Indoor cats get bored when nobody is there to play, and a toy that only lies on the floor soon stops being prey. Owners want something that moves off by itself when the cat comes near, darts and swerves, gets out of corners and goes quiet again. The product is a self-driving floor toy for cats: a smooth dome, about as big as a mouse with its fur up, with a feather tail.

It runs on hard floors and short carpet in dry rooms, among hair and dust. Cats bat it, stand on it and knock it off tables. The owner must see that it is awake, switch it off completely, change the cells and replace a chewed tail at home. Children share the house, so the cells may be reached only with a tool.

This is a cheap product, and cost decides wherever the needs below are met. The buyer makes small appliance and toy components. It has a toolroom, press, turning, moulding, wire, sheet, printing and assembly lines, and the usual suppliers of castings, textiles, electronics, motors, fasteners and packaging. It wants parts that suit such lines and go together without skilled fitting.

| Target or limit | Value |
|---|---|
| Yearly volume | 100,000 |
| Body without tail | at most 85 mm across, 60 mm high |
| Mass with cells | at most 120 g |
| Supply | household cells, 4.5 V; at most 1.4 W in steady driving |
| Driving time per set of cells | at least 4 h |
| Speed on a hard floor, fresh cells | at least 0.6 m/s |
| Step crossed at speed | 2 mm |
| Turn out of a corner | body stays within a 150 mm circle |
| Wakes for a paw | at 50 mm, untouched |
| Cat standing on it | 50 N |
| Fall onto a wooden floor | 0.8 m, cells stay in |

---

**What the cat and the floor ask for**

At 100 g the toy weighs about 1 N. Soft tyres grip with a friction of perhaps 0.65, so no drive can push with more than about 0.65 N. On 24 mm wheels, a standing start against a 2 mm step needs a friction of tan(acos(10/12)) = 0.66, which is right at that limit. The step is therefore taken at speed, as the brief allows.

The heavy load is the cat. Its 50 N can stand over one wheel, fifty times the toy's own weight.

**Cells decide the floor plan**

4.5 V means three alkaline cells. AA cells weigh about 23 g each against 11.3 g for AAA, and would take the toy from 100 g to about 135 g, over the limit. Coin cells cannot supply a quarter of an ampere. Three AAA cells lie fore and aft in a bay 49.8 mm long and 32.8 mm wide, low between the wheels.

A through axle at 12 mm height would cut through the cells, whose centres lie at 12.1 mm. Each wheel therefore turns on its own fixed 2 mm stub axle. Motor and board stack above the bay, under a dome 75 mm across and 50 mm high.

**One motor that can also turn**

Two motors would steer both ways, but add a motor, a second bridge and 15 g. The cat only needs surprise, so one motor does the work. Forward, it drives both wheels. In reverse, a ratchet lets go of the right wheel and a small backstop locks it, so the toy swings round that wheel. The farthest rim is 27 + 37.5 = 64.5 mm from the pivot, a circle of 129 mm. The price is that it always swings the same way.

The ratchet is a loose pinion with a 12-tooth cup, driven by two springy pawls. They should slip at about 1.2 mN m on the cross shaft, or 0.3 at the motor, out of its rated 0.8. This is an estimate to be tested. The backstop falls onto the wheel's teeth under its own weight, so forward driving has no standing brake to fight.

**Torque against grip**

A 130-size motor gives 0.8 mN m at 7,500 rpm and 3.9 mN m stalled. A single 4:1 stage would leave about 0.8 × 4 × 0.87 / 12 = 0.23 N of thrust, too little for carpet and edges. Two stages, 8 to 32 and 10 to 30 teeth, give 12:1:

- rated thrust: 0.8 × 12 × 0.75 / 12 = 0.6 N, close to the grip limit
- stalled thrust: at most 2.9 N, so the tyres slip first unless something holds them
- speed: π × 24 × 625 / 60 = 785 mm/s

Module 0.5 puts both pairs 10 mm apart. The three shafts stand in a zigzag, with the cross shaft 4 mm behind the other two. Wheel tips clear the pinion roots by 10 − 7.8 − 1.95 = 0.25 mm, but play at the loose ratchet pinion can reach 0.05 + 0.1 + 0.1 + 0.075 = 0.33 mm and let the teeth rub, so the bores there must be tightened. The cross shaft runs in greased plastic saddles; at these loads, separate bearings would only add cost.

**Standing on two wheels**

The centre of mass is estimated at 0.6 mm behind the axles, so the toy rests on its wheels and one rear skid, which carries only 0.6/31 of the weight. Two front skids hang 3 mm off the floor and catch it when it pitches. All three tips are 45° ramps.

**Keeping the cat's weight out of the gears**

Each axle lies under two bridges of the chassis, 14.1 mm apart between centres. With 50 N on one wheel, the axle bends with 50 × 8.85 × 5.25 / 14.1 = 165 N mm. That is 210 MPa in 2 mm wire, well within hard-drawn stainless 304 at 500 MPa or more. The order must name that temper, as annealed wire yields near 210.

The outer bridge stands on a narrow strip of floor that gives. If it rose far, the wheel would push into its pinion and bend the cross shaft. Two ribs inside the shell stand 0.2 mm above each outer bridge and take the load first.

**Waking without a touch**

A tilt or touch switch cannot see a paw at 50 mm. A body-heat detector needs a lens and is upset by the toy's own motion. An infrared emitter and a phototransistor look up through two 7 mm holes, each in a black soft sleeve that keeps stray light out. Two white 3 mm lights shine through the shell, which is thinned from 1.7 to 1.1 mm above them, so they need no holes; whether the glow shows by day has to be tried.

**A tail that is meant to be chewed**

A rigid stalk would break or lever on the dome. A coil spring 5.4 mm across folds over and comes back. Its foot screws two turns into a soft socket, so the owner changes the tail by hand. A PVC tube on top carries a scented wooden ring and a marabou feather.

**Moulds without slides**

At 100,000 a year, moulds pay for themselves. Shell, chassis, cover, gear frame and motor cap are ABS. The chassis forms its bridges and switch hooks through openings in the floor, so its mould only opens and shuts. The frame and cap part near the motor's axis, which makes its seats open half-rounds.

Wheels, motor pinion and clutch hub are acetal; the compound gear, ratchet pinion and backstop are PA6. Wherever teeth or pawls meet, acetal then runs on PA6, which wears better than like on like. Tyres, sleeves and tail socket are TPE. Contacts are stamped from steel strip and nickel plated, the stub axles are cut from wire, and the stepped cross shaft is turned.

**Current, leads and a jam**

Motor, fuse and cells add up to 4.5 + 0.9 + 0.6 = 6 ohm, so a stall draws 0.75 A. The resettable fuse holds 0.3 A and trips at 0.6 A. Before that, a controller is to see the supply sag and cut the drive; below 0.6 × 6 = 3.6 V it is the only guard. Controller, motor bridge and software aren't in the model yet. A 2 A slide switch in the plus lead cuts everything.

Five 28 AWG leads do the wiring, and four of them end in one keyed plug under the board. The plus lead crosses the gear frame in a slot that keeps it off the gears. Motor, cells, fuse, switch, diodes, plug and screws are bought.

**Building it from the floor up**

1. Insert, contacts with their springs, fuse and switch go into the chassis.
2. Wheels are lowered in and their axles pushed in from the side; then come the backstop and cross shaft.
3. The gear frame drops on two dowels, the motor lies in it, and two screws through the cap clamp the stack.
4. Board and plug follow, then the shell with three screws from below. Its skirt keeps the axles in.
5. Cells, cover and tail come last.

For service, the owner opens one cover screw, so the cells are reached only with a tool. Three more screws free the shell.

**Against the brief**

| Target | Verdict |
|---|---|
| 100,000 a year | moulded, stamped and wire parts suit it; cycle times and cavities to be worked out |
| 85 × 60 mm | met: 75 mm across, 51 mm high over the sensor sleeve |
| 120 g | met: 100 g, estimated |
| 4.5 V, 1.4 W | 4.5 × 0.27 = 1.2 W at rated torque; to be tested |
| 4 h | about 1 Ah / 0.15 A = 6.7 h; to be tested |
| 0.6 m/s | met on fresh cells: about 0.7 after the drop in cells and fuse; less as they run down |
| 2 mm step | front skids clear 3 mm; climbing to be tested |
| Short carpet | not shown: gear troughs hang 2.4 mm off the floor; drag to be measured |
| 150 mm circle | 129 mm if the locked tyre does not slide; to be tested |
| Paw at 50 mm | to be tested |
| 50 N | axle holds; bridges and dome to be tested |
| 0.8 m fall | to be tested |
| Low cost | not costed |

Besides the play at the ratchet pinion, three weak spots remain:

- **Tail:** a tug of about 6 N puts 8 × 6 × 4.95 / (π × 0.45³) = 830 MPa of shear into the bare spring and stretches it for good. The tail is replaceable, but this stays open: it needs thicker wire or a cord inside that takes the tug.
- **Nose-down rest:** tipped 5.5° onto the front skids, the centre of mass, about 8.5 mm above the axle, moves 0.8 mm forward and passes the axle. After a hard stop the toy may stay nose down until it next starts. The centre of mass must shift back by more than 0.2 mm to cure that.
- **Hair:** nothing is sealed. Troughs under the wheel gears keep most hair out, but a rug fringe can still jam a wheel; the gaps beside the hubs need a guard before release.

design.py (build123d, millimetres) builds the pieces and their assembly, and ends with product, the parts list, where each made piece names the folder of its shop programs. Its other words: bodies: what moves as one, the first standing still; joins: how the copies of a body hold; joints: a tree, each at 0 in the pose drawn; holds_by: the pair that keeps a setting, or hand, or load; flexible: thin and springy; stops: copies that meet at the end of a range; couples: gears, screws, belts and cables; followers: pushed along until they touch; rolls: how it runs on the floor; springs: their two ends; cables: drawn only; order: each copy with the way it comes from, and how far; show: about six seconds of the product at work; along: threaded on before the wire is fixed; flexes: a piece that bends as the hinge; yearly: how many are made in a year; spec: the ratings, loads, sizes and flows of such a product; turn: leaves its place by turning; lead: screwed in along its way; drives: what moves each axis. Part 1 of 2:

FILE: design.py
"""Grey Mouse: a self-driving dome cat toy with a feather tail. It drives toward -x; its left wheel is at -y."""

from math import acos, asin, ceil, cos, degrees, pi, radians, sin, sqrt, tan

from build123d import *


DRAFT = 0.5  # degrees, on ribs and hidden walls
WALL, THIN_WALL, RIB, ROOT_R = 1.5, 1.2, 1, 0.4
SIDES = (-1, 1)

# Shell
HEIGHT, DOME_R, RIM_Z, SKIRT_DRAFT = 50, 37.2, 5, 2
DOME_Z = HEIGHT - DOME_R
SHELL_WALL, LIGHT_WALL, LIGHT_HOLLOW_R = 1.7, 1.1, 8  # a shallow hollow thins the wall over each light
SENSOR_PITCH, SENSOR_ANGLE, SENSOR_HOLE_D = 18, -45, 7
TAIL_X = 15.5

# Spur gears of module 0.5, 12 to 1; the pinions' profile is shifted out and the wheels' in
MODULE, PRESSURE_ANGLE, SHIFT, BACKLASH = 0.5, 20, 0.4, 0.15
MOTOR_TEETH, GEAR_TEETH, PINION_TEETH, WHEEL_TEETH = 8, 32, 10, 30
PINION_DEDENDUM = 1.5  # modules: the wheels' tips stay off the pinions' roots when the shafts take up their play
CENTRES = MODULE * (MOTOR_TEETH + GEAR_TEETH) / 2
RATIO = GEAR_TEETH / MOTOR_TEETH * WHEEL_TEETH / PINION_TEETH
SHAFT_D, SEATED_D, RUNNING_D, HUB_D, LEAD_IN = 2, 2.1, 2.2, 4, 0.3
SHAFT_END_D, PRESS, PLAY = 1.5, 0.05, 0.15  # the cross shaft is stepped down at both ends; every pressed bore sits on a knurl

# Wheels
WHEEL_D, TYRE_W, TRACK, TREAD_RIBS, TREAD_DEPTH = 24, 4, 54, 96, 0.25
RIM_D, BEAD_H, BEAD_W, WEB, TYRE_STRETCH = 20.4, 0.4, 1.2, 1, 0.5
HUB_PROUD = (0.3, 0.5)  # of the gear and of the rim, so that only the hub rubs

# Heights of the three shafts, which stand in a zigzag
AXLE_Z, CROSS_X = WHEEL_D / 2, 4
RISE = sqrt(CENTRES**2 - CROSS_X**2)
CROSS_Z, MOTOR_Z = AXLE_Z + RISE, AXLE_Z + 2 * RISE
MESH_ANGLE = degrees(acos(-CROSS_X / CENTRES))

# Places along the shafts, from the middle of the toy
BEARING_Y = (15.9, 17.4)
HUB_Y, CUP_Y, GEAR_Y, PINION_END_Y = 17.6, 19.4, (19.8, 21.4), 24.6
THRUST_Y, KEEPER_Y, WHEEL_GEAR_Y, TYRE_Y = (20.3, 21.85), (22.1, 23.6), 22.2, (TRACK - TYRE_W) / 2
INNER_BRIDGE_Y, CRADLE_END_Y, OUTER_BRIDGE_Y, AXLE_Y = (17.3, 19), 29.8, (31, 33.5), (17.4, 35.2)
SHAFT_L, KNURL_L = 49, 3

# One-way clutch: in reverse it slips at 0.3 mN m or less of the motor's rated 0.8
CUP_D, CUP_DEPTH, CUP_FLOOR, RATCHET_TEETH, RATCHET_R = 15.2, 1.7, 0.8, 12, (6.1, 6.7)
PAWL_R, PAWL_T, PAWL_W, PAWL_SPAN, PAWL_RAMP, PAWL_BITE = 5, (1, 0.8), 1.4, 149, 24, 0.35
CLUTCH_L = CUP_Y + CUP_DEPTH - 0.1 - HUB_Y

# Pin gates lie sunk below the faces that run: on a step round a hub's nose, or in a well
GATE_SINK, GATE_STEP, WHEEL_NOSE_D, GEAR_NOSE_D, GATE_WELL_D, GATE_WELL_R = 0.4, 0.8, 3.4, 3, 1.3, 1.7

# Backstop: a click that trails on the right wheel's teeth under its own weight, and locks that wheel in reverse
BACKSTOP_X, BACKSTOP_Z, BACKSTOP_Y, BACKSTOP_L, BACKSTOP_H = 15, 11.5, (22.6, 24.4), 9.5, 1.8
BACKSTOP_RISE, BACKSTOP_LIFT, BACKSTOP_RAKE, BACKSTOP_PLAY = 25, 7, 15, 0.2  # three angles, and the play along its trunnions
KEEPER_X, KEEPER_WEB_X = (9.2, 16.5), (12.2, 13.4)

# Chassis and its bay for three IEC R03 (AAA) cells
CHASSIS_D, FLOOR_Z = 71.1, (5.5, 7)
BAY_X, BAY_Y, ROOF_Z, BAY_WALL = 24.9, 16.4, (17.6, 18.9), 1.3
CELL_D, CELL_L, CELL_PITCH, CELL_Z = 10.3, 44.3, 10.8, 12.1
WHEEL_SLOT_X, WHEEL_SLOT_Y, GUARD_R = 11.9, (24.5, CRADLE_END_Y), 8.4
SADDLE_W, SADDLE_TOP, BRIDGE_W = 5.2, CROSS_Z + SHAFT_D / 2 + 0.1, 4.4
OUTER_BRIDGE_TOP, STOP_RIB_GAP, STOP_RIB_X = 15, 0.2, (0.8, 1.7)  # two ribs of the shell stand over each outer bridge
SKID_X, SKID_Y, SKID_D, SKID_TIP_R, SKID_LIFT = 31, 7.6, 8, 1.5, 3  # the front pair's lift is the highest step that the toy drives over
PILLAR_R, PILLAR_ANGLES, PILLAR_D, PILLAR_TOP, PILLAR_RIM, PILLAR_BORE = 30.7, (23, 130, -125), 6.4, 22, 1, 3.9
SHELL_SCREW_D, SHELL_PILOT_D, SHELL_BOSS_D = 1.7, 1.4, 3.3
SCREW_D, PILOT_D, CLEAR_D, BOSS_D, HEAD_ROOM_D = 2, 1.6, 2.2, 4.2, 4.6

# Battery cover, the brass insert for its screw, and the contacts
COVER_T, COVER_GAP, COVER_RIB_L, TAB_Y, TAB_W, TAB_T, TAB_HOOK = 1.3, 0.2, 27.6, 5.2, 6, 1.3, 1.4
COVER_SPINE_T, COVER_SPINE_L, COVER_SPINE_TOP = 1.1, 44, 9.8  # the cover's two ribs between the cells, and their high part
EAR_X, EAR_D, EAR_TOP, INSERT_D, INSERT_L = -29.6, 6.8, 8.3, 3, 4
CONTACT_X, CONTACT_T, CONTACT_Z, CONTACT_W = 24.3, 0.4, (8.8, ROOF_Z[0]), 9.3
DIMPLE_D, DIMPLE_H, LIP_T = 1.8, 0.6, 1.15  # a dimple lies 0.55 behind the lips, and an R03's plus pole is 0.8 high at least
CONTACT_CORNER, TAG_W, TAG_HOLE_D, FOLD_AT, FOLD_R = 0.3, 3.2, 1, 1.05, 0.4
LOCK_TAG_L, LOCK_TAG_FOLD, SOLDER_TAG_L, SOLDER_TAG_FOLD = 3.5, 90, 5.5, 55  # each tag is bent outward over the bay's end wall
CELL_SPRING_D, CELL_WIRE, CELL_COILS, CELL_FREE = 4, 0.4, 4, 6.2  # the end coil bears on an R03's flat minus pole, which is 4.3 across at least
CELL_FITTED = 2 * CONTACT_X - DIMPLE_H - CELL_L

# Radial resettable fuse, which stands off the bay's roof on its leads
FUSE_D, FUSE_T, FUSE_PITCH, FUSE_LEAD_D, FUSE_REACH, FUSE_TAIL = 7.4, 3.1, 5.1, 0.5, 6.5, 1.2

# SS12D10 slide switch and the two hooks that hold it
SWITCH_AT, SWITCH_SIZE, SWITCH_TRAVEL = (18.5, -21.15), (12.7, 6.6, 6.4), 2.2
KNOB, KNOB_L, SWITCH_PIN_PITCH, SWITCH_PIN_L = 3.8, 3, 4.7, 5
HOOK_W, HOOK_T, HOOK_BARB, HOOK_NOSE = 4.5, 0.9, 0.4, 1.4

# 130-size motor, its frame and cap
MOTOR_D, MOTOR_FLATS, MOTOR_L, MOTOR_SHAFT_L, MOTOR_Y = 20, 15, 25, 9.5, -15.7
NOSE_D, NOSE_L, END_BOSS_D, END_BOSS_L = 6, 1.6, 10, 2
MOTOR_TAG_X, MOTOR_TAG_UP, MOTOR_TAG_L = 7, 2, 3.5
MOTOR_PINION_Y = (18.6, 22.6)
FRAME_X, FRAME_LOW_Z, CRADLE_Y, WIRE_SLOT_Y = 11.5, 27, (9.5, 10.9), (13.6, 14.6)
LUG_X, LUG_Y, PEG_D = 17.6, ((-15.2, -2.6), (-3.8, 8.8)), 1.6
FRAME_SCREWS, FRAME_PEGS = ((-14.5, -12.2), (14.5, 5.8)), ((-14.5, -4.6), (14.5, -1.8))
DOWEL_X, DOWEL_Y, DOWEL_D, DOWEL_L = -7.8, 13.4, 2, 2.4
CAP_Z = (MOTOR_Z + MOTOR_FLATS / 2, MOTOR_Z + MOTOR_FLATS / 2 + THIN_WALL)

# Circuit board, with 3 mm (T-1) diodes and a four-way JST PH socket
BOARD_X, BOARD_Y, BOARD_Z, BOARD_T, BOARD_CORNERS = (-18, 10), 11, 41, 1, (5, 2)
BOARD_TOP = BOARD_Z + BOARD_T
BOARD_SCREW, BOARD_PEG, BOARD_RESTS = (-13.4, -7.4), (7.5, 0.8), ((1, -9.3), (-1, 7.6))
LIGHTS, LED_D, LED_FLANGE, LED_H, LED_PITCH, LED_HOLE_D = ((-3.6, -5.9), (3.6, 5.9)), 3, (3.8, 1), 5.2, 2.54, 0.9
SOCKET_AT, SOCKET_SIZE, SOCKET_WAYS, SOCKET_PITCH, SOCKET_HOLE_D, PLUG_H = (-14.8, 3), (4.5, 9.9, 6), 4, 2, 0.75, 6.9
SOCKET_KEY_X, SOCKET_KEY_W = 1.7, 5  # from the pins to the slotted wall, which faces +x

# Sensor sleeves: the receiver's stands out of the crown, the emitter's ends just under it
SLEEVE_D, SLEEVE_WALL, SLEEVE_STRETCH, SLEEVE_PEG_D, RECEIVER_PROUD, EMITTER_PROUD = 6.8, 1, 0.1, 0.9, 1.1, -0.6
SLEEVE_FLANGE_D, SLEEVE_FLANGE_DROP = 10.5, SHELL_WALL + 0.65  # the flange lies just under the shell

# Tail
TAIL_SOCKET_D, TAIL_SOCKET_PROUD, TAIL_SEAT_Z = 7.2, 1, 41.5
TAIL_FLANGE_D, TAIL_FLANGE_T, TAIL_KEY, TAIL_BORE, TAIL_THREAD_L, TAIL_SQUEEZE = 9.4, 1.2, 1.5, 4.5, 4, 0.1
COIL_D, TAIL_WIRE, TAIL_PITCH = 5.4, 0.45, 2
TAIL_COILS = ((13, TAIL_PITCH), (4, 0.5))  # turns and pitch, from the foot up
TUBE_D, TUBE_BORE, CUFF_D, CUFF_L, NECK_L = 5.5, 4, 6.7, 6.5, 2
BEND_Z, BEND_R, BEND_ANGLE, BEND_HEADING = 72, 13, 42, 32
RING_D, RING_T, RING_BORE = 12.5, 5.5, 5.1

# Feather, in its own plane from the underside of the ring: the shaft, and the lines on which the barbs end
RACHIS = ((3, 4.4), (11, 11), (20, 18), (40, 31), (62, 37), (78, 29), (92, 14))
LOWER_EDGE = ((7, -10), (14, -22), (32, -25), (44, -18), (58, -9), (73, -7), (86, -2), (104, 4))
UPPER_EDGE = ((2, 14), (13, 21), (20, 30), (38, 42), (61, 48), (79, 46), (94, 29), (103, 9))
VANES = ((0, 1, 1), (-11, 0.95, 0.85), (11, 1, 0.75), (-32, 0.7, 0.6), (32, 0.75, 0.6), (78, 0.45, 0.55))  # tilt about the shaft, length of the barbs, share of the shaft
BARBS, BARB_W, VANE_T, FAN_ANGLE, QUILL_TIP_L = 40, 2.9, 0.3, 37, 8


def polar(r, angle):
    return r * cos(radians(angle)), r * sin(radians(angle))


def both(side, span):
    """A span from the middle outward, on that side."""
    return side * span[0], side * span[1]


def about(middle, width):
    return middle - width / 2, middle + width / 2


def crown(r):
    """The dome's outside at that distance from the axis: its height and its slope."""
    return DOME_Z + sqrt(DOME_R**2 - r**2), degrees(asin(r / DOME_R))


def pad(x, y, z, draft=DRAFT, mode=Mode.ADD, on=Plane.XY):
    """A block with that outline at z[0], which narrows by the draft toward z[1]."""
    foot = Plane(on.from_local_coords((sum(x) / 2, sum(y) / 2, z[0])), on.x_dir, on.z_dir * (z[1] - z[0]))
    with BuildSketch(foot) as outline:
        Rectangle(abs(x[1] - x[0]), abs(y[1] - y[0]))
    return extrude(outline.sketch, abs(z[1] - z[0]), taper=draft, mode=mode)


def post(at, d, z, draft=DRAFT, mode=Mode.ADD):
    """A round post or hole of diameter d at z[0], which narrows by the draft toward z[1]."""
    end_r = d / 2 - abs(z[1] - z[0]) * tan(radians(draft))
    with BuildSketch(Plane((*at, 0), (1, 0, 0), (0, -1, 0))) as half:
        Polygon((0, z[0]), (d / 2, z[0]), (end_r, z[1]), (0, z[1]), align=None)
    return revolve(half.sketch, Axis((*at, 0), (0, 0, 1)), mode=mode)


def across(x, z, r, y, mode=Mode.SUBTRACT):
    """A cylinder along y."""
    with BuildSketch(Plane.XZ.offset(-max(y))) as end:
        with Locations((x, z)):
            Circle(r)
    return extrude(end.sketch, abs(y[1] - y[0]), mode=mode)


def turned(*points, mode=Mode.ADD):
    """A ring or solid of that (r, z) section about z."""
    with BuildSketch(Plane.XZ) as half:
        Polygon(*points, align=None)
    return revolve(half.sketch, Axis.Z, mode=mode)


def bore(d, end, start=0):
    """A shaft's hole along z, with a lead-in at both ends."""
    r = d / 2
    return turned((0, start), (r + LEAD_IN / 3, start), (r, start + LEAD_IN), (r, end - LEAD_IN), (r + LEAD_IN / 3, end), (0, end), mode=Mode.SUBTRACT)


def saddle(x, z, d, y, top):
    """An open slot for a 2 mm shaft along y, with a lead-in at its mouth."""
    r = d / 2
    with BuildSketch(Plane.XZ.offset(-max(y))) as slot:
        with BuildLine():
            ThreePointArc((x - r, z), (x, z - r), (x + r, z))
            Polyline((x + r, z), (x + r + 0.03, top - 0.5), (x + r + LEAD_IN, top), (x - r - LEAD_IN, top), (x - r - 0.03, top - 0.5), (x - r, z))
        make_face()
    return extrude(slot.sketch, abs(y[1] - y[0]), dir=(0, -1, 0), mode=Mode.SUBTRACT)


def dome(inset, mode=Mode.PRIVATE):
    """All that lies within the shell's outside, moved in by inset."""
    r = DOME_R - inset
    x, rise = polar(r, SKIRT_DRAFT)
    rim = x + (DOME_Z + rise - RIM_Z) * tan(radians(SKIRT_DRAFT))
    with BuildSketch(Plane.XZ) as half:
        with BuildLine():
            Polyline((0, DOME_Z + r), (0, RIM_Z), (rim, RIM_Z), (x, DOME_Z + rise))
            RadiusArc((x, DOME_Z + rise), (0, DOME_Z + r), -r)
        make_face()
    return revolve(half.sketch, Axis.Z, mode=mode)


def teeth(count, z):
    """The outline of an involute spur gear at height z, with a tooth on +x."""
    shift, addendum, dedendum = (SHIFT, 0.8, PINION_DEDENDUM) if count < 17 else (-SHIFT, 1, 1.25)
    alpha = radians(PRESSURE_ANGLE)
    pitch_r = MODULE * count / 2
    base_r, tip_r, root_r = pitch_r * cos(alpha), pitch_r + MODULE * (addendum + shift), pitch_r - MODULE * (dedendum - shift)
    thickness = MODULE * (pi / 2 + 2 * shift * tan(alpha)) - BACKLASH / 2

    def flank(r, side):
        roll = acos(min(base_r / r, 1))
        return side * degrees(thickness / (2 * pitch_r) + tan(alpha) - alpha - tan(roll) + roll)

    radii, foot_r = (base_r, (base_r + tip_r) / 2, tip_r), root_r + 0.35 * MODULE
    with BuildSketch(Plane.XY.offset(z)) as outline:
        edges = []
        for k in range(count):
            turn, step = 360 * k / count, 360 / count
            rising, falling = ([(*polar(r, turn + flank(r, side)), 0) for r in radii] for side in SIDES)
            root = [(*polar(r, turn + a), 0) for r, a in ((foot_r, flank(foot_r, 1)), (root_r, step / 2), (foot_r, step + flank(foot_r, -1)))]
            edges += [Edge.make_three_point_arc(*arc) for arc in (rising, falling, root)]
            edges += [Edge.make_line(*ends) for ends in ((rising[2], falling[2]), (falling[0], root[0]), (root[2], (*polar(base_r, turn + step + flank(base_r, -1)), 0)))]
        make_face(edges)
    return outline.sketch


PILLARS = [polar(PILLAR_R, angle) for angle in PILLAR_ANGLES]
EMITTER_AT, RECEIVER_AT = polar(SENSOR_PITCH / 2, SENSOR_ANGLE), polar(SENSOR_PITCH / 2, SENSOR_ANGLE + 180)
SLEEVE_PEG_R = (SLEEVE_D - SLEEVE_WALL) / 2
SLEEVE_PEGS = [polar(SENSOR_PITCH / 2 + SLEEVE_PEG_R, SENSOR_ANGLE + turn) for turn in (0, 180)]
SOCKET_PINS = [(k - (SOCKET_WAYS - 1) / 2) * SOCKET_PITCH for k in range(SOCKET_WAYS)]
SWITCH = Plane((*SWITCH_AT, 0), (-1, 0, 0), (0, 0, 1))
HOOK_Z = FLOOR_Z[1] + SWITCH_SIZE[2] + 0.1
EAR = (EAR_X, 0)
SKIDS = [((SKID_X, 0), 0), *(((-SKID_X, side * SKID_Y), SKID_LIFT) for side in SIDES)]  # place, and height of the tip
BACKSTOP_SADDLES = (BACKSTOP_Y[0] - BACKSTOP_PLAY - THIN_WALL, BACKSTOP_Y[0] - BACKSTOP_PLAY), (BACKSTOP_Y[1] + BACKSTOP_PLAY, BACKSTOP_Y[1] + BACKSTOP_PLAY + THIN_WALL)


def make_shell():
    """The glossy dome, with the sensor openings and the tail's well. Against sink marks its ribs and the walls of its bosses are about 1 mm thick."""
    with BuildPart() as fittings:
        for at in PILLARS:  # short screw bosses
            post(at, SHELL_BOSS_D, (PILLAR_TOP, HEIGHT), -DRAFT)
            post(at, SHELL_PILOT_D + 0.05, (PILLAR_TOP, HEIGHT), mode=Mode.SUBTRACT)
            post(at, SHELL_SCREW_D + 0.2, (PILLAR_TOP, PILLAR_TOP + 0.5), 30, Mode.SUBTRACT)
        post((TAIL_X, 0), TAIL_SOCKET_D + 1.8, (TAIL_SEAT_Z, HEIGHT), -DRAFT)
        pad((TAIL_X - TAIL_FLANGE_D / 2, TAIL_X), about(0, TAIL_KEY + 0.4), (TAIL_SEAT_Z, TAIL_SEAT_Z + TAIL_KEY + 0.2), 5, Mode.SUBTRACT)  # for the socket's key
        for side in SIDES:  # in a fall the axle's outer bridge lands on these ribs, which spares the gears and the cross shaft
            for hand in SIDES:
                pad(both(hand, STOP_RIB_X), both(side, (OUTER_BRIDGE_Y[0], DOME_R)), (OUTER_BRIDGE_TOP + STOP_RIB_GAP, HEIGHT), -DRAFT)
        dome(SHELL_WALL / 2, Mode.INTERSECT)
    with BuildPart() as shell:
        dome(0, Mode.ADD)
        dome(SHELL_WALL, Mode.SUBTRACT)
        chamfer(shell.faces().sort_by(Axis.Z)[0].edges(), LEAD_IN)
        with Locations(*(Vector(0, 0, DOME_Z) + Vector(*at, BOARD_TOP + LED_H - DOME_Z).normalized() * (DOME_R - LIGHT_WALL - LIGHT_HOLLOW_R) for at in LIGHTS)):
            Sphere(LIGHT_HOLLOW_R, rotation=(0, 90, 0), mode=Mode.SUBTRACT)
        add(fittings.part)
        for at in (EMITTER_AT, RECEIVER_AT):
            post(at, SENSOR_HOLE_D, (BOARD_TOP + 2, HEIGHT), 0, Mode.SUBTRACT)
        post((TAIL_X, 0), TAIL_SOCKET_D - 0.1, (TAIL_SEAT_Z, HEIGHT), mode=Mode.SUBTRACT)
        post((TAIL_X, 0), TAIL_SOCKET_D + LEAD_IN, (TAIL_SEAT_Z, TAIL_SEAT_Z + 0.5), 30, Mode.SUBTRACT)
    return shell.part


def ear_outline(d, z, start):
    """The round-ended tongue at the cover's screw, from x = start."""
    with BuildSketch(Plane.XY.offset(z)) as outline:
        with Locations(EAR):
            Circle(d / 2)
            Rectangle(start - EAR_X, d, align=(Align.MIN, Align.CENTER))
    return outline.sketch


def skid(at, tip_z, inset=0, mode=Mode.ADD):
    """A stub whose rounded tip is a 45 degree ramp from every side, moved in by inset."""
    r, top = SKID_D / 2 - inset, FLOOR_Z[inset > 0]
    point = tip_z - SKID_TIP_R * (sqrt(2) - 1) + inset * sqrt(2)
    flank = [(r, point + r), (r + 0.1, top)] if point + r < FLOOR_Z[0] else [(top - point, top)]
    with BuildSketch(Plane((*at, 0), (1, 0, 0), (0, -1, 0))) as half:
        Polygon((0, point), *flank, *((-x, z) for x, z in flank[::-1]), align=None)
        fillet(half.vertices().sort_by(Axis.Y)[0], SKID_TIP_R - inset / 2)
        split(bisect_by=Plane.YZ)
    return revolve(half.sketch, Axis((*at, 0), (0, 0, 1)), mode=mode)


def axle_tunnel(side, span):
    """The room under a bridge over the axle. It is open through the floor, so that the mould needs no slide."""
    y = both(side, (span[0], span[1] + LEAD_IN))
    with BuildPart(mode=Mode.PRIVATE) as tunnel:
        pad(about(0, SEATED_D), y, (AXLE_Z, FLOOR_Z[0] - 1), -DRAFT)
        across(0, AXLE_Z, SEATED_D / 2, y, Mode.ADD)
        with BuildSketch(Plane.XZ.offset(-y[1])):  # the axle's lead-in
            with Locations((0, AXLE_Z)):
                Circle(SEATED_D / 2 + LEAD_IN)
                Rectangle(SEATED_D + 2 * LEAD_IN, AXLE_Z - FLOOR_Z[0] + 1, align=(Align.CENTER, Align.MAX))
        extrude(amount=side * 2.5 * LEAD_IN, taper=25)
    return tunnel.part


def hook_window(side, mode=Mode.SUBTRACT):
    """The room under the barb of one of the switch's hooks, which is open through the floor."""
    face = SWITCH_SIZE[0] / 2 + 0.1
    return pad(both(side, (face - 1, face)), about(0, HOOK_W + 0.2), (HOOK_Z, FLOOR_Z[0] - 1), -DRAFT, mode, SWITCH)


def make_chassis():
    """The floor, with the battery bay, the shafts' bearings, the skids and the screw pillars"""
    under, top = FLOOR_Z
    wall_x, wall_y = BAY_X + BAY_WALL, BAY_Y + BAY_WALL
    with BuildPart() as chassis:
        post((0, 0), CHASSIS_D, FLOOR_Z, SKIRT_DRAFT)
        pad((-wall_x, wall_x), (-wall_y, wall_y), (top, ROOF_Z[1]))
        for at in PILLARS:
            post(at, PILLAR_D, (top, PILLAR_TOP + PILLAR_RIM))
        fillet([edge for face in chassis.faces().filter_by(Plane.XY).group_by(Axis.Z)[1] for hole in face.inner_wires() for edge in hole.edges()], ROOT_R)
        for side, at in zip(SIDES, FRAME_SCREWS):
            post(at, BOSS_D + 0.6, (ROOF_Z[1], MOTOR_Z - WALL))
            fillet(chassis.edges(Select.LAST).filter_by(GeomType.CIRCLE).sort_by(Axis.Z)[0], ROOT_R)
            post(at, PILOT_D + 0.05, (MOTOR_Z - WALL, ROOF_Z[1]), mode=Mode.SUBTRACT)
            post(at, CLEAR_D, (MOTOR_Z - WALL, MOTOR_Z - WALL - 0.5), 30, Mode.SUBTRACT)
            post((DOWEL_X, side * DOWEL_Y), DOWEL_D, (ROOF_Z[1], ROOF_Z[1] + DOWEL_L))
            chamfer(chassis.edges(Select.LAST).filter_by(GeomType.CIRCLE).sort_by(Axis.Z)[-1], 0.5)
        for side in SIDES:
            # A trough under each wheel gear keeps hair out of the teeth.
            with BuildPart(mode=Mode.PRIVATE) as guard:
                across(0, AXLE_Z, GUARD_R + THIN_WALL, both(side, (THRUST_Y[0], WHEEL_SLOT_Y[0])), Mode.ADD)
                split(bisect_by=Plane.XY.offset(under), keep=Keep.BOTTOM)
            add(guard.part)
            across(0, AXLE_Z, GUARD_R, both(side, (THRUST_Y[1], WHEEL_SLOT_Y[0])))
            pad(about(0, 2 * WHEEL_SLOT_X), both(side, WHEEL_SLOT_Y), FLOOR_Z, 0, Mode.SUBTRACT)
            # The axle is pushed in from the side, over two cradles and under two bridges that bear the toy's weight; the shell's skirt keeps it in.
            for y in (THRUST_Y, (CRADLE_END_Y, OUTER_BRIDGE_Y[0] + 0.2)):
                pad(about(0, BRIDGE_W - 0.2), both(side, y), (top, AXLE_Z))
                across(0, AXLE_Z, SEATED_D / 2, both(side, y))
            for y, height, corner in ((INNER_BRIDGE_Y, AXLE_Z + BRIDGE_W / 2, 1.9), (OUTER_BRIDGE_Y, OUTER_BRIDGE_TOP, ROOT_R)):
                with BuildPart(mode=Mode.PRIVATE) as bridge:
                    pad(about(0, BRIDGE_W), both(side, y), (top, height))
                    fillet(bridge.faces().sort_by(Axis.Z)[-1].edges().filter_by(Axis.Y), corner)
                add(bridge.part)
                add(axle_tunnel(side, y), mode=Mode.SUBTRACT)
            pad(about(CROSS_X, SADDLE_W), both(side, BEARING_Y), (ROOF_Z[1], SADDLE_TOP))
            saddle(CROSS_X, CROSS_Z, RUNNING_D, both(side, BEARING_Y), SADDLE_TOP)
        for y in BACKSTOP_SADDLES:
            pad(about(BACKSTOP_X, BRIDGE_W), y, (top, BACKSTOP_Z + BACKSTOP_H))
            saddle(BACKSTOP_X, BACKSTOP_Z, RUNNING_D, y, BACKSTOP_Z + BACKSTOP_H)
        # The toy rests on the rear skid, on the centre line; the front pair only catches it when it pitches forward.
        for at, tip_z in SKIDS:
            skid(at, tip_z)
            skid(at, tip_z, WALL, Mode.SUBTRACT)
        # Tower for the cover's ear, with a boss for its M2 insert
        extrude(ear_outline(EAR_D + 2 * COVER_GAP + 2 * THIN_WALL, top, -BAY_X - 0.5), EAR_TOP + WALL - top)
        post(EAR, 2 * INSERT_D + 0.1, (EAR_TOP + WALL, EAR_TOP + INSERT_L + 1))
        post(EAR, INSERT_D, (EAR_TOP, EAR_TOP + INSERT_L + 1), mode=Mode.SUBTRACT)
        pad((-BAY_X, BAY_X), (-BAY_Y, BAY_Y), (under, ROOF_Z[0]), mode=Mode.SUBTRACT)
        extrude(ear_outline(EAR_D + 2 * COVER_GAP, under, 0.5 - BAY_X), EAR_TOP - under, mode=Mode.SUBTRACT)
        for side in SIDES:
            pad((BAY_X - 0.5, wall_x), about(side * TAB_Y, TAB_W + 2 * COVER_GAP), (under, top + TAB_T + 0.25), 0, Mode.SUBTRACT)
            pad((wall_x, wall_x + 2 * ROOT_R), about(side * TAB_Y, TAB_W + 2 * COVER_GAP), (top, top + TAB_T), 0, Mode.SUBTRACT)
            pad(about(0, 30), about(side * CELL_PITCH / 2, RIB), (ROOF_Z[0], ROOF_Z[0] - 2.5))
            # Lips hold the contacts against the end wall, and keep a reversed cell off them; each contact's tag passes through the roof.
            lip, stem = both(side, (CONTACT_X - LIP_T, CONTACT_X)), both(side, (CONTACT_X - 0.5, BAY_X + 0.3))
            pad(lip, about(-side * CELL_PITCH / 2, 3.2), (ROOF_Z[0], CONTACT_Z[0]))
            pad(stem, about(-side * CELL_PITCH / 2, RIB + 0.1), (ROOF_Z[0], CONTACT_Z[0]))
            for hand in SIDES:
                pad(lip, both(hand, (BAY_Y - 2, BAY_Y + 0.3)), (ROOF_Z[0], under + COVER_T))
                pad(stem, both(hand, (1.5 * CELL_PITCH - 0.55, BAY_Y + 0.3)), (ROOF_Z[0], under + COVER_T))
            for y in (-CELL_PITCH, CELL_PITCH / 2):
                pad(both(side, (CONTACT_X - 0.5, BAY_X - 0.1)), about(side * y, TAG_W + 0.4), ROOF_Z, 0, Mode.SUBTRACT)
        for at in PILLARS:
            post(at, PILLAR_BORE, (under, PILLAR_TOP - WALL), mode=Mode.SUBTRACT)
            post(at, SHELL_SCREW_D + 0.2, (PILLAR_TOP - WALL, PILLAR_TOP), 0, Mode.SUBTRACT)
            post(at, SHELL_BOSS_D + 0.15, (PILLAR_TOP, PILLAR_TOP + PILLAR_RIM), -18, Mode.SUBTRACT)  # centres the shell's boss
        # The SS12D10 switch snaps in between the bay's wall, a low wall and two hooks.
        length, width, _ = SWITCH_SIZE
        face = length / 2 + 0.1
        pad(about(0, 2 * face), about(0, width + 0.2), (top, top + 1), 0, Mode.SUBTRACT, SWITCH)
        pad(about(0, length - 4), (width / 2 + 0.1, width / 2 + 0.1 + THIN_WALL), (top, top + 3), on=SWITCH)
        pad(about(0, KNOB + SWITCH_TRAVEL + 0.8), about(0, KNOB + 0.6), FLOOR_Z, 0, Mode.SUBTRACT, SWITCH)
        for side in SIDES:
            with BuildSketch(Plane(SWITCH.origin, SWITCH.x_dir * side, SWITCH.y_dir * -side)):
                Polygon((face, top), (face + HOOK_T + 0.15, top), (face + HOOK_T, HOOK_Z + HOOK_NOSE), (face + 0.2, HOOK_Z + HOOK_NOSE),
                        (length / 2 - HOOK_BARB, HOOK_Z + LEAD_IN), (length / 2 - HOOK_BARB, HOOK_Z), (face, HOOK_Z), align=None)
            extrude(amount=HOOK_W / 2, both=True)
            hook_window(side)
    return chassis.part


def make_battery_cover():
    """Two tabs hook over the floor at the rear; the screw's head lies sunk in the ear in front"""
    under, top = FLOOR_Z
    x, y, hook = BAY_X - COVER_GAP, BAY_Y - COVER_GAP, BAY_X + BAY_WALL
    with BuildPart() as cover:
        pad((-x, x), (-y, y), (under, under + COVER_T), 1)
        fillet(cover.edges().filter_by(lambda e: abs(e.tangent_at().Z) > 0.9), 0.6)
        extrude(ear_outline(EAR_D, under, 1 - x), EAR_TOP - under)
        pad((0.1 - x, THIN_WALL - x), about(0, COVER_RIB_L), (under + COVER_T, EAR_TOP), 1)  # leads the cells' weight to the ear
        fillet(cover.edges().filter_by(Axis.Y).filter_by(lambda e: (e.center() - Vector(THIN_WALL - x, 0, under + COVER_T)).length < 0.01), ROOT_R)
        post(EAR, HEAD_ROOM_D, (under, EAR_TOP - THIN_WALL), 1, Mode.SUBTRACT)
        post(EAR, CLEAR_D, (under, EAR_TOP), 0, Mode.SUBTRACT)
        with BuildSketch(*(Plane.XZ.offset(side * TAB_Y) for side in SIDES)):
            Polygon((x - 0.5, under), (hook - 0.3, under), (hook - 0.3, top + 0.05), (hook + TAB_HOOK, top + 0.05), (hook + TAB_HOOK, top + TAB_T - 0.25),
                    (hook + TAB_HOOK - LEAD_IN, top + TAB_T + 0.05), (x, top + TAB_T + 0.05), (x, under + COVER_T), (x - 0.5, under + COVER_T), align=None)
        extrude(amount=TAB_W / 2, both=True)
        # In a fall these ribs keep the cover from bowing under the cells, which would draw its tabs out; their ends pass under the contacts.
        for side in SIDES:
            for span, height in (((1 - x, x + 0.5), EAR_TOP), (about(0, COVER_SPINE_L), COVER_SPINE_TOP)):
                pad(span, about(side * CELL_PITCH / 2, COVER_SPINE_T), (under + COVER_T, height))
        roots = cover.edges().filter_by(Axis.X).filter_by_position(Axis.Z, under + COVER_T - 0.01, under + COVER_T + 0.01)
        fillet(roots.filter_by(lambda e: e.length > COVER_SPINE_L and abs(e.center().Y) < CELL_PITCH), ROOT_R)
    return cover.part


def keeper():
    """Hangs beside the ratchet's cup and keeps it over the pawls; its lower edge holds the backstop in its saddles and ends its lift."""
    slope, foot = radians(BACKSTOP_RISE + BACKSTOP_LIFT), BACKSTOP_Z + BACKSTOP_H + BACKSTOP_PLAY
    corner = BACKSTOP_Z + BACKSTOP_H / cos(slope) + (BACKSTOP_X - KEEPER_X[0]) * tan(slope)
    with BuildPart(mode=Mode.PRIVATE) as plate:
        pad(KEEPER_X, KEEPER_Y, (MOTOR_Z, foot))
        with BuildSketch(Plane.XZ.offset(-sum(KEEPER_Y) / 2)):
            Polygon((KEEPER_X[0], foot), (BACKSTOP_X + 0.6, foot), (KEEPER_X[0], corner), align=None)
        extrude(amount=WALL, both=True, mode=Mode.SUBTRACT)
        chamfer(plate.faces().filter_by(lambda f: f.normal_at().X < -0.2 and f.normal_at().Z < -0.2).edges().sort_by(Axis.Y)[0], 0.5)
    return plate.part


def make_gear_frame():
    """Stands on two dowels, cradles the motor, and shuts the saddles of the cross shaft and of the backstop"""
    inner_x, down = FRAME_X - THIN_WALL, (MOTOR_Z, ROOF_Z[1])
    with BuildPart() as frame:
        pad((-FRAME_X, FRAME_X), (-BEARING_Y[1], BEARING_Y[1]), down)
        for y in ((-BEARING_Y[0], CRADLE_Y[0]), (CRADLE_Y[1], BEARING_Y[0])):
            pad((-inner_x, inner_x), y, down, mode=Mode.SUBTRACT)
        pad((-FRAME_X, FRAME_X), WIRE_SLOT_Y, (FRAME_LOW_Z, MOTOR_Z), -1, Mode.SUBTRACT)  # keeps the plus lead off the gears
        across(0, MOTOR_Z, NOSE_D / 2 + 0.02, both(-1, (BEARING_Y[0] - 0.5, BEARING_Y[1])))
        across(0, MOTOR_Z, END_BOSS_D / 2 + 0.02, (CRADLE_Y[0] - 0.5, CRADLE_Y[1] + 0.5))
        pad(about(CROSS_X, SHAFT_D + 1.4), (CRADLE_Y[0] - 0.5, CRADLE_Y[1] + 0.5), (ROOF_Z[1], SADDLE_TOP + 0.4), 1, Mode.SUBTRACT)
        for side, y, screw, peg in zip(SIDES, LUG_Y, FRAME_SCREWS, FRAME_PEGS):
            pad(about(CROSS_X, SADDLE_W + 0.4), both(side, (BEARING_Y[0] - 0.5, BEARING_Y[1] + 0.5)), (ROOF_Z[1], SADDLE_TOP), mode=Mode.SUBTRACT)
            pad(about(DOWEL_X, 3 * DOWEL_D), about(side * DOWEL_Y, 3 * DOWEL_D), (ROOF_Z[1], ROOF_Z[1] + THIN_WALL))
            post((DOWEL_X, side * DOWEL_Y), DOWEL_D + 0.05, (ROOF_Z[1], ROOF_Z[1] + THIN_WALL), 0, Mode.SUBTRACT)
            post((DOWEL_X, side * DOWEL_Y), DOWEL_D + 2 * LEAD_IN, (ROOF_Z[1], ROOF_Z[1] + LEAD_IN), 45, Mode.SUBTRACT)
            pad(both(side, (FRAME_X - 0.5, LUG_X)), y, (MOTOR_Z, MOTOR_Z - WALL))
            post(screw, CLEAR_D, (MOTOR_Z - WALL, MOTOR_Z), 0, Mode.SUBTRACT)
            post(peg, PEG_D + 0.1, (MOTOR_Z - WALL, MOTOR_Z), -2, Mode.SUBTRACT)
        pad((FRAME_X - 0.5, KEEPER_WEB_X[1]), BEARING_Y, down)
        pad(KEEPER_WEB_X, (BEARING_Y[0], KEEPER_Y[0] + 0.5), down)
        add(keeper())
    return frame.part


def cap_arch(inset, y):
    """The cap's section over the motor, moved in by inset."""
    with BuildPart(mode=Mode.PRIVATE) as arch:
        pad(about(0, 2 * (FRAME_X - inset)), y, (MOTOR_Z, CAP_Z[1] - inset))
        fillet(arch.faces().sort_by(Axis.Z)[-1].edges().filter_by(Axis.Y), 3 - inset)
    return arch.part


def make_motor_cap():
    """Holds the motor down by its flat, carries the board, and backs the tail's socket with a rib"""
    with BuildPart() as cap:
        add(cap_arch(0, (-BEARING_Y[1], CRADLE_Y[0])))
        for side, y, screw, peg in zip(SIDES, LUG_Y, FRAME_SCREWS, FRAME_PEGS):
            pad(both(side, (FRAME_X - 0.5, LUG_X)), y, (MOTOR_Z, MOTOR_Z + WALL))
            post(screw, CLEAR_D, (MOTOR_Z, MOTOR_Z + WALL), 0, Mode.SUBTRACT)
            post(peg, PEG_D, (MOTOR_Z, MOTOR_Z - 1.3), 3)
        pad((FRAME_X - 0.5, LUG_X - 0.2), about(0, THIN_WALL), (MOTOR_Z + WALL, TAIL_SEAT_Z - TAIL_FLANGE_T - 0.1))
        post(BOARD_SCREW, BOSS_D + 0.2, (MOTOR_Z + WALL, BOARD_Z))
        post(BOARD_SCREW, PILOT_D + 0.05, (BOARD_Z, MOTOR_Z + WALL), mode=Mode.SUBTRACT)
        post(BOARD_SCREW, CLEAR_D, (BOARD_Z, BOARD_Z - 0.5), 30, Mode.SUBTRACT)
        for at in BOARD_RESTS:
            post(at, 1.8, (CAP_Z[0], BOARD_Z), 1)
        post(BOARD_PEG, 3, (CAP_Z[0], BOARD_Z), 1)
        post(BOARD_PEG, SCREW_D, (BOARD_Z, BOARD_TOP + 0.4), 2)
        add(cap_arch(THIN_WALL, (-BEARING_Y[0], CRADLE_Y[1])), mode=Mode.SUBTRACT)
        across(0, MOTOR_Z, NOSE_D / 2 + 0.02, both(-1, (BEARING_Y[0] - 0.5, BEARING_Y[1])))
    return cap.part


def stepped_hub(nose_d, start, end):
    """A hub that runs on its nose at z = start, with a step round it for the gate."""
    post((0, 0), nose_d, (start, end), -1)
    post((0, 0), nose_d + 2 * GATE_STEP, (start + GATE_SINK, end), -1)


def rim_outline(r):
    """The face on which the tyre sits, with a bead round its middle"""
    start, end = about(TYRE_W / 2, BEAD_W)
    return (r, 0), (r, start - BEAD_H), (r + BEAD_H, start), (r + BEAD_H, end), (r, end + BEAD_H), (r, TYRE_W)


def make_wheel():
    """Rim and 30-tooth gear in one; z runs outward from the gear's face."""
    web = TYRE_Y - WHEEL_GEAR_Y
    rim_r, end = RIM_D / 2, web + TYRE_W
    with BuildPart() as wheel:
        extrude(teeth(WHEEL_TEETH, 0), web)
        post((0, 0), 11, (0, web), 1, Mode.SUBTRACT)  # cored out
        turned((0, web), *((r, web + z) for r, z in rim_outline(rim_r)), (rim_r - WEB, end), (rim_r - WEB - 0.1, web + WEB), (0, web + WEB))
        stepped_hub(WHEEL_NOSE_D, -HUB_PROUD[0], web)
        post((0, 0), HUB_D + 0.2, (web + WEB, end + HUB_PROUD[1]), 1)
        fillet(wheel.edges().filter_by(GeomType.CIRCLE).filter_by(lambda e: web - 0.01 < e.center().Z < web + WEB + 0.01 and e.is_closed and e.radius < rim_r - WEB), 0.25)
        bore(RUNNING_D, end + HUB_PROUD[1], -HUB_PROUD[0])
    return wheel.part


def make_tyre():
    """Finely ribbed tread, stretched over the rim until it snaps over the bead."""
    step, r = 360 / TREAD_RIBS, WHEEL_D / 2
    with BuildPart() as tyre:
        with BuildSketch():
            Polygon(*(polar(radius, (k + part) * step) for k in range(TREAD_RIBS) for radius, part in ((r, -0.2), (r, 0.2), (r - TREAD_DEPTH, 0.5))), align=None)
        extrude(amount=TYRE_W)
        turned((0, 0), *rim_outline((RIM_D - TYRE_STRETCH) / 2), (0, TYRE_W), mode=Mode.SUBTRACT)
    return tyre.part


def shaft_profile(length):
    r = SHAFT_D / 2
    return [(0, 0), (r - LEAD_IN, 0), (r, LEAD_IN), (r, length - LEAD_IN), (r - LEAD_IN, length), (0, length)]


def shaft(profile):
    with BuildPart() as rod:
        turned(*profile)
    return rod.part


def make_stub_axle():
    """Cut from 2 mm wire"""
    return shaft(shaft_profile(AXLE_Y[1] - AXLE_Y[0]))


def cross_shaft_profile():
    r = SHAFT_END_D / 2
    end = [(0, 0), (r - LEAD_IN, 0), (r, LEAD_IN), (r, SHAFT_L / 2 - HUB_Y), (SHAFT_D / 2, SHAFT_L / 2 - HUB_Y)]
    return end + [(x, SHAFT_L - z) for x, z in end[::-1]]


def make_cross_shaft():
    """The compound gear and the clutch hub are pressed on its knurled ends, up to the shoulders"""
    return shaft(cross_shaft_profile())


def make_motor_pinion():
    """Eight teeth, pressed on the motor's knurled 2 mm shaft"""
    length = MOTOR_PINION_Y[1] - MOTOR_PINION_Y[0]
    with BuildPart() as pinion:
        extrude(teeth(MOTOR_TEETH, 0), length)
        bore(SHAFT_D - PRESS, length)
    return pinion.part


def make_compound_gear():
    """32 teeth for the motor and 10 for the left wheel; z runs outward from the hub's end"""
    start, end, length = GEAR_Y[0] - HUB_Y, GEAR_Y[1] - HUB_Y, PINION_END_Y - HUB_Y
    with BuildPart() as gear:
        extrude(teeth(GEAR_TEETH, start), end - start)
        post((0, 0), 12, (start, end - WEB), 5, Mode.SUBTRACT)
        stepped_hub(GEAR_NOSE_D, 0, end - WEB)
        fillet(gear.edges().filter_by_position(Axis.Z, end - WEB - 0.01, end - WEB + 0.01).filter_by(lambda e: e.is_closed), ROOT_R)
        extrude(teeth(PINION_TEETH, end), length - end)
        bore(SHAFT_END_D - PRESS, length)
    return gear.part


def make_clutch_hub():
    """Two curved, tapering pawls push the ratchet pinion anticlockwise, and spring aside in reverse"""
    heel, reach = PAWL_SPAN - PAWL_RAMP, RATCHET_R[0] + PAWL_BITE

    def edge(side, angle, turn):
        return polar(PAWL_R + side * (PAWL_T[1] + (PAWL_T[0] - PAWL_T[1]) * (1 - angle / PAWL_SPAN) ** 2) / 2, turn + angle)

    with BuildPart() as hub:
        with BuildSketch(Plane.XY.offset(CLUTCH_L - PAWL_W)) as arms:
            for turn in (0, 180):
                with BuildLine():
                    ThreePointArc(*(edge(1, angle, turn) for angle in (0, heel / 2, heel)))
                    Polyline(edge(1, heel, turn), polar(reach, turn + PAWL_SPAN - 2), polar(reach, turn + PAWL_SPAN), edge(-1, PAWL_SPAN, turn))
                    ThreePointArc(*(edge(-1, angle, turn) for angle in (PAWL_SPAN, PAWL_SPAN / 2, 0)))
                    Line(edge(-1, 0, turn), edge(1, 0, turn))
                make_face()
            Rectangle(2 * PAWL_R + PAWL_T[0] - 0.2, THIN_WALL)
            fillet(arms.vertices().filter_by(lambda v: abs(v.X) < PAWL_R and abs(v.Y) < THIN_WALL), ROOT_R)
        extrude(amount=PAWL_W)
        post((0, 0), HUB_D, (CLUTCH_L, 0), 1)
        bore(SHAFT_END_D - PRESS, CLUTCH_L)
        post((GATE_WELL_R, 0), GATE_WELL_D, (CLUTCH_L, CLUTCH_L - GATE_SINK), 15, Mode.SUBTRACT)
    return hub.part


def make_ratchet_pinion():
    """Runs loose on the cross shaft and drives the right wheel; z runs outward from the cup's mouth"""
    step, length = 360 / RATCHET_TEETH, PINION_END_Y - CUP_Y
    with BuildPart() as pinion:
        post((0, 0), CUP_D, (0, CUP_DEPTH + CUP_FLOOR), 1)
        with BuildSketch():
            Polygon(*(polar(r, k * step) for k in range(RATCHET_TEETH) for r in RATCHET_R[::-1]), align=None)
        extrude(amount=CUP_DEPTH, mode=Mode.SUBTRACT)
        turned((0, 0), (RATCHET_R[1] + 0.05, 0), (RATCHET_R[0] - 0.05, RATCHET_R[1] - RATCHET_R[0]), (0, RATCHET_R[1] - RATCHET_R[0]), mode=Mode.SUBTRACT)  # leads the pawls in at any angle
        extrude(teeth(PINION_TEETH, CUP_DEPTH + CUP_FLOOR), length - CUP_DEPTH - CUP_FLOOR)
        bore(SHAFT_END_D + PLAY, length, CUP_DEPTH)
    return pinion.part


def make_backstop():
    """Its nose points to -x. It meets the teeth at 36 degrees, against their 19, so that a wheel turning backward draws it in"""
    width, trunnion = BACKSTOP_Y[1] - BACKSTOP_Y[0], BACKSTOP_PLAY + THIN_WALL
    with BuildPart() as click:
        with BuildSketch() as outline:
            Polygon((0, 0), (0, BACKSTOP_H), (BACKSTOP_H * tan(radians(BACKSTOP_RAKE)) - BACKSTOP_L, BACKSTOP_H), (-BACKSTOP_L, 0), align=None)
            fillet(outline.vertices().sort_by(Axis.X)[:2], 0.15)
            Circle(BACKSTOP_H)
            fillet(outline.vertices().sort_by_distance((-BACKSTOP_H, 0, 0))[0], 2 * ROOT_R)
        extrude(amount=width)
        post((0, 0), SHAFT_D, (-trunnion, width + trunnion), 0)
        chamfer([face.edge() for face in click.faces().sort_by(Axis.Z)[:: len(click.faces()) - 1]], 0.2)
    return click.part


def make_cell_spring():
    """Bears on a cell's minus pole"""
    r = CELL_SPRING_D / 2
    with BuildPart() as spring:
        turned((r - CELL_WIRE, 0), (r, 0), (r, CELL_FITTED), (r - CELL_WIRE, CELL_FITTED))
    return spring.part


def contact_outline(cells, tag_l):
    """Corners of a flat contact for that many cells; y = 0 is the edge that meets the bay's roof."""
    half, drop = (CONTACT_W + (cells - 1) * CELL_PITCH) / 2, CONTACT_Z[0] - CONTACT_Z[1]
    right = [(half, drop), (half, -1), (half - 0.5, 0), (TAG_W / 2, 0), (TAG_W / 2, tag_l - 0.5), (TAG_W / 2 - 0.5, tag_l)]
    return right + [(-x, y) for x, y in right[::-1]]


def dimple_places(cells):
    return [((k - (cells - 1) / 2) * CELL_PITCH, CELL_Z - CONTACT_Z[1]) for k in range(cells)]


def folded(angle):
    """Takes the end of a tag from the flat to where it lies once it is bent by that angle."""
    return Location((0, FOLD_AT, CONTACT_T + FOLD_R), (angle, 0, 0)) * Pos(0, -FOLD_AT - radians(angle) * (FOLD_R + CONTACT_T / 2), -CONTACT_T - FOLD_R)


def contact(cells, tag_l, fold, holes=()):
    """A plate with a dimple toward each cell, which meets the plus pole or centres the spring, and a tag bent by fold."""
    with BuildPart() as plate:
        with BuildSketch() as outline:
            Polygon(*contact_outline(cells, tag_l), align=None)
            fillet(outline.vertices(), CONTACT_CORNER)
            for at in holes:
                with Locations(at):
                    Circle(TAG_HOLE_D / 2, mode=Mode.SUBTRACT)
        extrude(amount=CONTACT_T)
        for at in dimple_places(cells):
            post(at, DIMPLE_D + 2 * DIMPLE_H, (0, -DIMPLE_H), 45)
            post(at, DIMPLE_D + 2 * DIMPLE_H, (CONTACT_T, CONTACT_T - DIMPLE_H), 45, Mode.SUBTRACT)
        if fold:
            end = split(plate.part, Plane.XZ.offset(-FOLD_AT - radians(fold) * (FOLD_R + CONTACT_T / 2)), Keep.BOTTOM, Mode.PRIVATE)
            split(bisect_by=Plane.XZ.offset(-FOLD_AT))
            revolve(plate.faces().sort_by(Axis.Y)[-1], Axis((0, FOLD_AT, CONTACT_T + FOLD_R), (1, 0, 0)), fold)
            add(folded(fold) * end)
    return plate.part


TAG_HOLE = (0, SOLDER_TAG_L - TAG_W / 2)


def make_bridge_contact(fold=LOCK_TAG_FOLD):
    """Joins two cells in series; its tag is bent flat over the bay's roof and locks it in"""
    return contact(2, LOCK_TAG_L, fold)


def make_end_contact(fold=SOLDER_TAG_FOLD):
    """Its tag is bent far enough to lock it in, and stands off the plastic for soldering"""
    return contact(1, SOLDER_TAG_L, fold, [TAG_HOLE])

def make_board():
    with BuildPart() as board:
        with BuildSketch() as outline:
            with Locations((sum(BOARD_X) / 2, 0)):
                Rectangle(BOARD_X[1] - BOARD_X[0], 2 * BOARD_Y)
            for end, radius in zip((0, -1), BOARD_CORNERS):
                fillet(outline.vertices().group_by(Axis.X)[end], radius)
            holes = {
                CLEAR_D: [BOARD_SCREW],
                SCREW_D + 0.1: [BOARD_PEG],
                SLEEVE_PEG_D + 0.1: SLEEVE_PEGS,
                LED_HOLE_D: [(x + side * LED_PITCH / 2, y) for x, y in (*LIGHTS, EMITTER_AT, RECEIVER_AT) for side in SIDES],
                SOCKET_HOLE_D: [(SOCKET_AT[0], SOCKET_AT[1] + y) for y in SOCKET_PINS],
            }
            for d, places in holes.items():
                with Locations(*places):
                    Circle(d / 2, mode=Mode.SUBTRACT)
        extrude(amount=BOARD_T)
    return board.part


def slope(r, base_z, proud):
    """The plane parallel to the dome, for a piece that stands on base_z at r from the axis, with +x outward."""
    z, angle = crown(r)
    return Plane((0, 0, z + proud - base_z), (0, -1, 0), (sin(radians(angle)), 0, cos(radians(angle))))


SLEEVE_FLANGE = slope(SENSOR_PITCH / 2, BOARD_TOP, -SLEEVE_FLANGE_DROP)


def sleeve(proud):
    """A soft black light shield: its flange is trapped under the shell, its web grips the diode's body, and a peg clocks it on the board."""
    inner, grip = SLEEVE_D / 2 - SLEEVE_WALL, (LED_D - SLEEVE_STRETCH) / 2
    web, top = LED_FLANGE[1], HEIGHT + 2 - BOARD_TOP
    with BuildPart() as shield:
        post((0, 0), SLEEVE_D + 0.1, (0, top), -DRAFT)
        split(bisect_by=SLEEVE_FLANGE, keep=Keep.BOTTOM)
        with BuildSketch(SLEEVE_FLANGE):
            Circle(SLEEVE_FLANGE_D / 2)
        extrude(amount=SLEEVE_WALL, dir=(0, 0, -1))
        post((0, 0), SLEEVE_D, (0, top))
        split(bisect_by=slope(SENSOR_PITCH / 2, BOARD_TOP, proud), keep=Keep.BOTTOM)
        chamfer(shield.faces().filter_by(GeomType.PLANE).sort_by(Axis.Z)[-1].edges(), 0.25)
        turned((0, 0), (inner, 0), (inner - 0.05, web), (LED_D / 2 + 0.1, web), (grip, web + LEAD_IN), (grip, web + LED_D), (inner - 0.05, web + LED_D + 0.6), (inner, top), (0, top), mode=Mode.SUBTRACT)
        post((SLEEVE_PEG_R, 0), SLEEVE_PEG_D, (0, -BOARD_T), 2)
    return shield.part


def make_receiver_sleeve():
    return sleeve(RECEIVER_PROUD)


def make_emitter_sleeve():
    return sleeve(EMITTER_PROUD)


def make_tail_socket():
    """A soft nut for the spring: two coils screw into its groove. It goes in from inside the shell, up to its keyed flange; its rim follows the dome."""
    top, root, mouth = HEIGHT + 2 - TAIL_SEAT_Z, (COIL_D - TAIL_SQUEEZE) / 2, TAIL_BORE / 2 - 0.2
    with BuildLine() as path:
        Helix(TAIL_PITCH, TAIL_PITCH, root)
    with BuildSketch(Plane.XZ) as groove:
        Polygon((mouth, -0.35), (root, -0.2), (root, 0.2), (mouth, 0.35), align=None)
    turn = sweep(groove.sketch, path.line, is_frenet=True)
    with BuildPart() as socket:
        post((0, 0), TAIL_SOCKET_D + 0.1, (0, top))
        split(bisect_by=slope(TAIL_X, TAIL_SEAT_Z, TAIL_SOCKET_PROUD), keep=Keep.BOTTOM)
        fillet(socket.faces().filter_by(GeomType.PLANE).sort_by(Axis.Z)[-1].edges(), 0.7)
        post((0, 0), TAIL_FLANGE_D, (0, -TAIL_FLANGE_T), 2)
        pad((0.2 - TAIL_FLANGE_D / 2, 0), about(0, TAIL_KEY + 0.2), (0, TAIL_KEY), 5)
        turned((0, -0.2), (TAIL_BORE / 2, -0.2), (TAIL_BORE / 2, TAIL_THREAD_L), (COIL_D / 2 + 0.05, TAIL_THREAD_L + 0.5), (COIL_D / 2 + 0.1, top), (0, top), mode=Mode.SUBTRACT)
        for k in range(ceil(TAIL_THREAD_L / TAIL_PITCH) + 1):
            add(Pos(0, 0, TAIL_WIRE / 2 + k * TAIL_PITCH) * turn, mode=Mode.SUBTRACT)
    return socket.part


def make_tail_spring():
    """Open coils, whose foot is the tail's screw, and close ones at the top."""
    r, z = (COIL_D - TAIL_WIRE) / 2, TAIL_WIRE / 2
    faces = []
    for turns, pitch in TAIL_COILS:
        with BuildLine() as path:
            Helix(pitch, pitch, r)
        with BuildSketch(Plane.XZ) as wire:
            with Locations((r, 0)):
                Circle(TAIL_WIRE / 2)
        turn = sweep(wire.sketch, path.line, is_frenet=True)
        faces += [Pos(0, 0, z + k * pitch) * turn.faces().sort_by(SortBy.AREA)[-1] for k in range(turns)]
        z += turns * pitch
    ends = [Pos(0, 0, end) * wire.sketch.face() for end in (TAIL_WIRE / 2, z)]
    with BuildPart() as spring:
        add(Solid(Shell(faces + ends)))
    return spring.part


def along_tube(s):
    """The plane across the tail tube at s along it, from the start of its bend."""
    angle = min(s / BEND_R, radians(BEND_ANGLE))
    out, up = Vector(*polar(1, BEND_HEADING), 0), Vector(0, 0, 1)
    way = out * sin(angle) + up * cos(angle)
    return Plane((out * (1 - cos(angle)) + up * sin(angle)) * BEND_R + way * (s - angle * BEND_R), up.cross(out), way)


BEND_L = BEND_R * radians(BEND_ANGLE)
TUBE_END_L = BEND_L + RING_T + 0.3
RING = along_tube(BEND_L)


def make_tail_tube():
    """Clear PVC tube as it sits: stretched over the spring's top, and bent by the feather."""
    grip, foot = COIL_D / 2 - 0.04, -NECK_L - CUFF_L
    with BuildPart() as tube:
        with BuildSketch(Plane.XZ):
            with BuildLine():
                Spline((CUFF_D / 2 - 0.35, foot), (CUFF_D / 2, foot + CUFF_L - 2), (TUBE_D / 2, 0), tangents=((0, 1), (0, 1)))
                Polyline((TUBE_D / 2, 0), (TUBE_BORE / 2, 0), (grip, -NECK_L + 0.2), (grip, foot), (CUFF_D / 2 - 0.35, foot))
            make_face()
        revolve(axis=Axis.Z)
        with BuildSketch():
            Circle(TUBE_D / 2)
            Circle(TUBE_BORE / 2, mode=Mode.SUBTRACT)
        revolve(axis=Axis((*polar(BEND_R, BEND_HEADING), 0), RING.x_dir), revolution_arc=BEND_ANGLE)
        with BuildSketch(RING):
            Circle(TUBE_D / 2)
            Circle(TUBE_BORE / 2, mode=Mode.SUBTRACT)
        extrude(amount=TUBE_END_L - BEND_L)
    return tube.part


def make_scent_ring():
    with BuildPart() as ring:
        with BuildSketch():
            Circle(RING_D / 2)
            Circle(RING_BORE / 2, mode=Mode.SUBTRACT)
        extrude(amount=RING_T)
    return ring.part


def vane(reach, share, seed):
    """One layer of curved, tapering barbs on both sides of the shaft."""
    rachis, barbs = Edge.make_spline([Vector(p) for p in RACHIS]), []
    for points, start, bow in ((LOWER_EDGE, 0.02, 0.13), (UPPER_EDGE, 0.01, 0.1)):
        edge = Edge.make_spline([Vector(p) for p in points])
        for k in range(round(BARBS * share)):
            t = (k + seed / len(VANES)) / BARBS
            root = rachis @ (start + 0.92 * t**1.25)
            run = (edge @ min(t + 0.5 / BARBS, 1) - root) * reach * (1 - 0.35 * ((k + 3 * seed) * 0.618 % 1) ** 1.5)
            side = Vector(-run.Y, run.X).normalized()
            middle = root + run / 2 + side * bow * run.length
            flanks = [[p + side * hand * w / 2 for p, w in ((root, BARB_W), (middle, BARB_W * 0.6), (root + run, 0.25))] for hand in SIDES]
            barbs.append(Face(Wire([*(Edge.make_three_point_arc(*f) for f in flanks), *(Edge.make_line(flanks[0][i], flanks[1][i]) for i in (0, 2))])))
    return barbs


def make_feather():
    plume = Plane(RING.origin, (1, 0, 0), Vector(1, 0, 0).cross(RING.z_dir))
    fan = Axis((*RACHIS[1], 0), (*polar(1, FAN_ANGLE), 0))
    rachis = Edge.make_spline([Vector(p) for p in RACHIS])
    quill = [(along_tube(BEND_L - QUILL_TIP_L * back), d) for back, d in ((1, 1), (0.6, 2.6), (0, TUBE_BORE - 0.1))]
    with BuildPart() as feather:
        for place, d in quill:
            with BuildSketch(place):
                Circle(d / 2)
        loft(ruled=True)
        with BuildSketch(RING):
            Circle(TUBE_BORE / 2 - 0.05)
        extrude(amount=RING_T + 3.5)
        for seed, (tilt, reach, share) in enumerate(VANES):
            with BuildSketch(mode=Mode.PRIVATE) as layer:
                add([barb if barb.normal_at().Z > 0 else -barb for barb in vane(reach, share, seed)])
                with Locations(Location((0, 0), degrees(acos(RING.z_dir.X)))):
                    Rectangle(2 * RING_T + 2 + seed * VANE_T, 4 * RING_D, mode=Mode.SUBTRACT)
            largest = Face(layer.faces().sort_by(SortBy.AREA)[-1].outer_wire())
            extrude(plume * largest.moved(Pos(0, 0, -VANE_T * (seed + 1) / 8)).rotate(fan, tilt), VANE_T)
    return feather.part


def motor_outline(z):
    with BuildSketch(Plane.XY.offset(z)) as outline:
        Circle(MOTOR_D / 2)
        Rectangle(MOTOR_D, MOTOR_FLATS, mode=Mode.INTERSECT)
    return outline.sketch


def make_motor():
    """Can, bushes and tags of a 130 motor; z = 0 is its front face"""
    with BuildPart() as motor:
        extrude(motor_outline(-MOTOR_L), MOTOR_L)
        fillet(motor.faces().sort_by(Axis.Z)[-1].edges(), 0.8)
        post((0, 0), NOSE_D, (0, NOSE_L), 0)
        post((0, 0), END_BOSS_D, (-MOTOR_L, -MOTOR_L - END_BOSS_L), 0)
        for side in SIDES:
            pad(about(side * MOTOR_TAG_X, 0.3), about(MOTOR_TAG_UP, 1.8), (-MOTOR_L, -MOTOR_L - MOTOR_TAG_L), 0)
        post((0, 0), SHAFT_D + 0.04, (-MOTOR_L - END_BOSS_L + 0.5, NOSE_L), 0, Mode.SUBTRACT)
    return motor.part


def make_motor_rotor():
    return shaft(shaft_profile(MOTOR_L + END_BOSS_L - 0.6 + MOTOR_SHAFT_L))


def make_motor_capacitor():
    """Axial, across the motor's tags"""
    with BuildPart() as capacitor:
        Cylinder(1.2, 3.8, rotation=(0, 90, 0))
        fillet(capacitor.edges().filter_by(GeomType.CIRCLE), 0.7)
        Cylinder(0.25, 2 * MOTOR_TAG_X + 1, rotation=(0, 90, 0))
    return capacitor.part
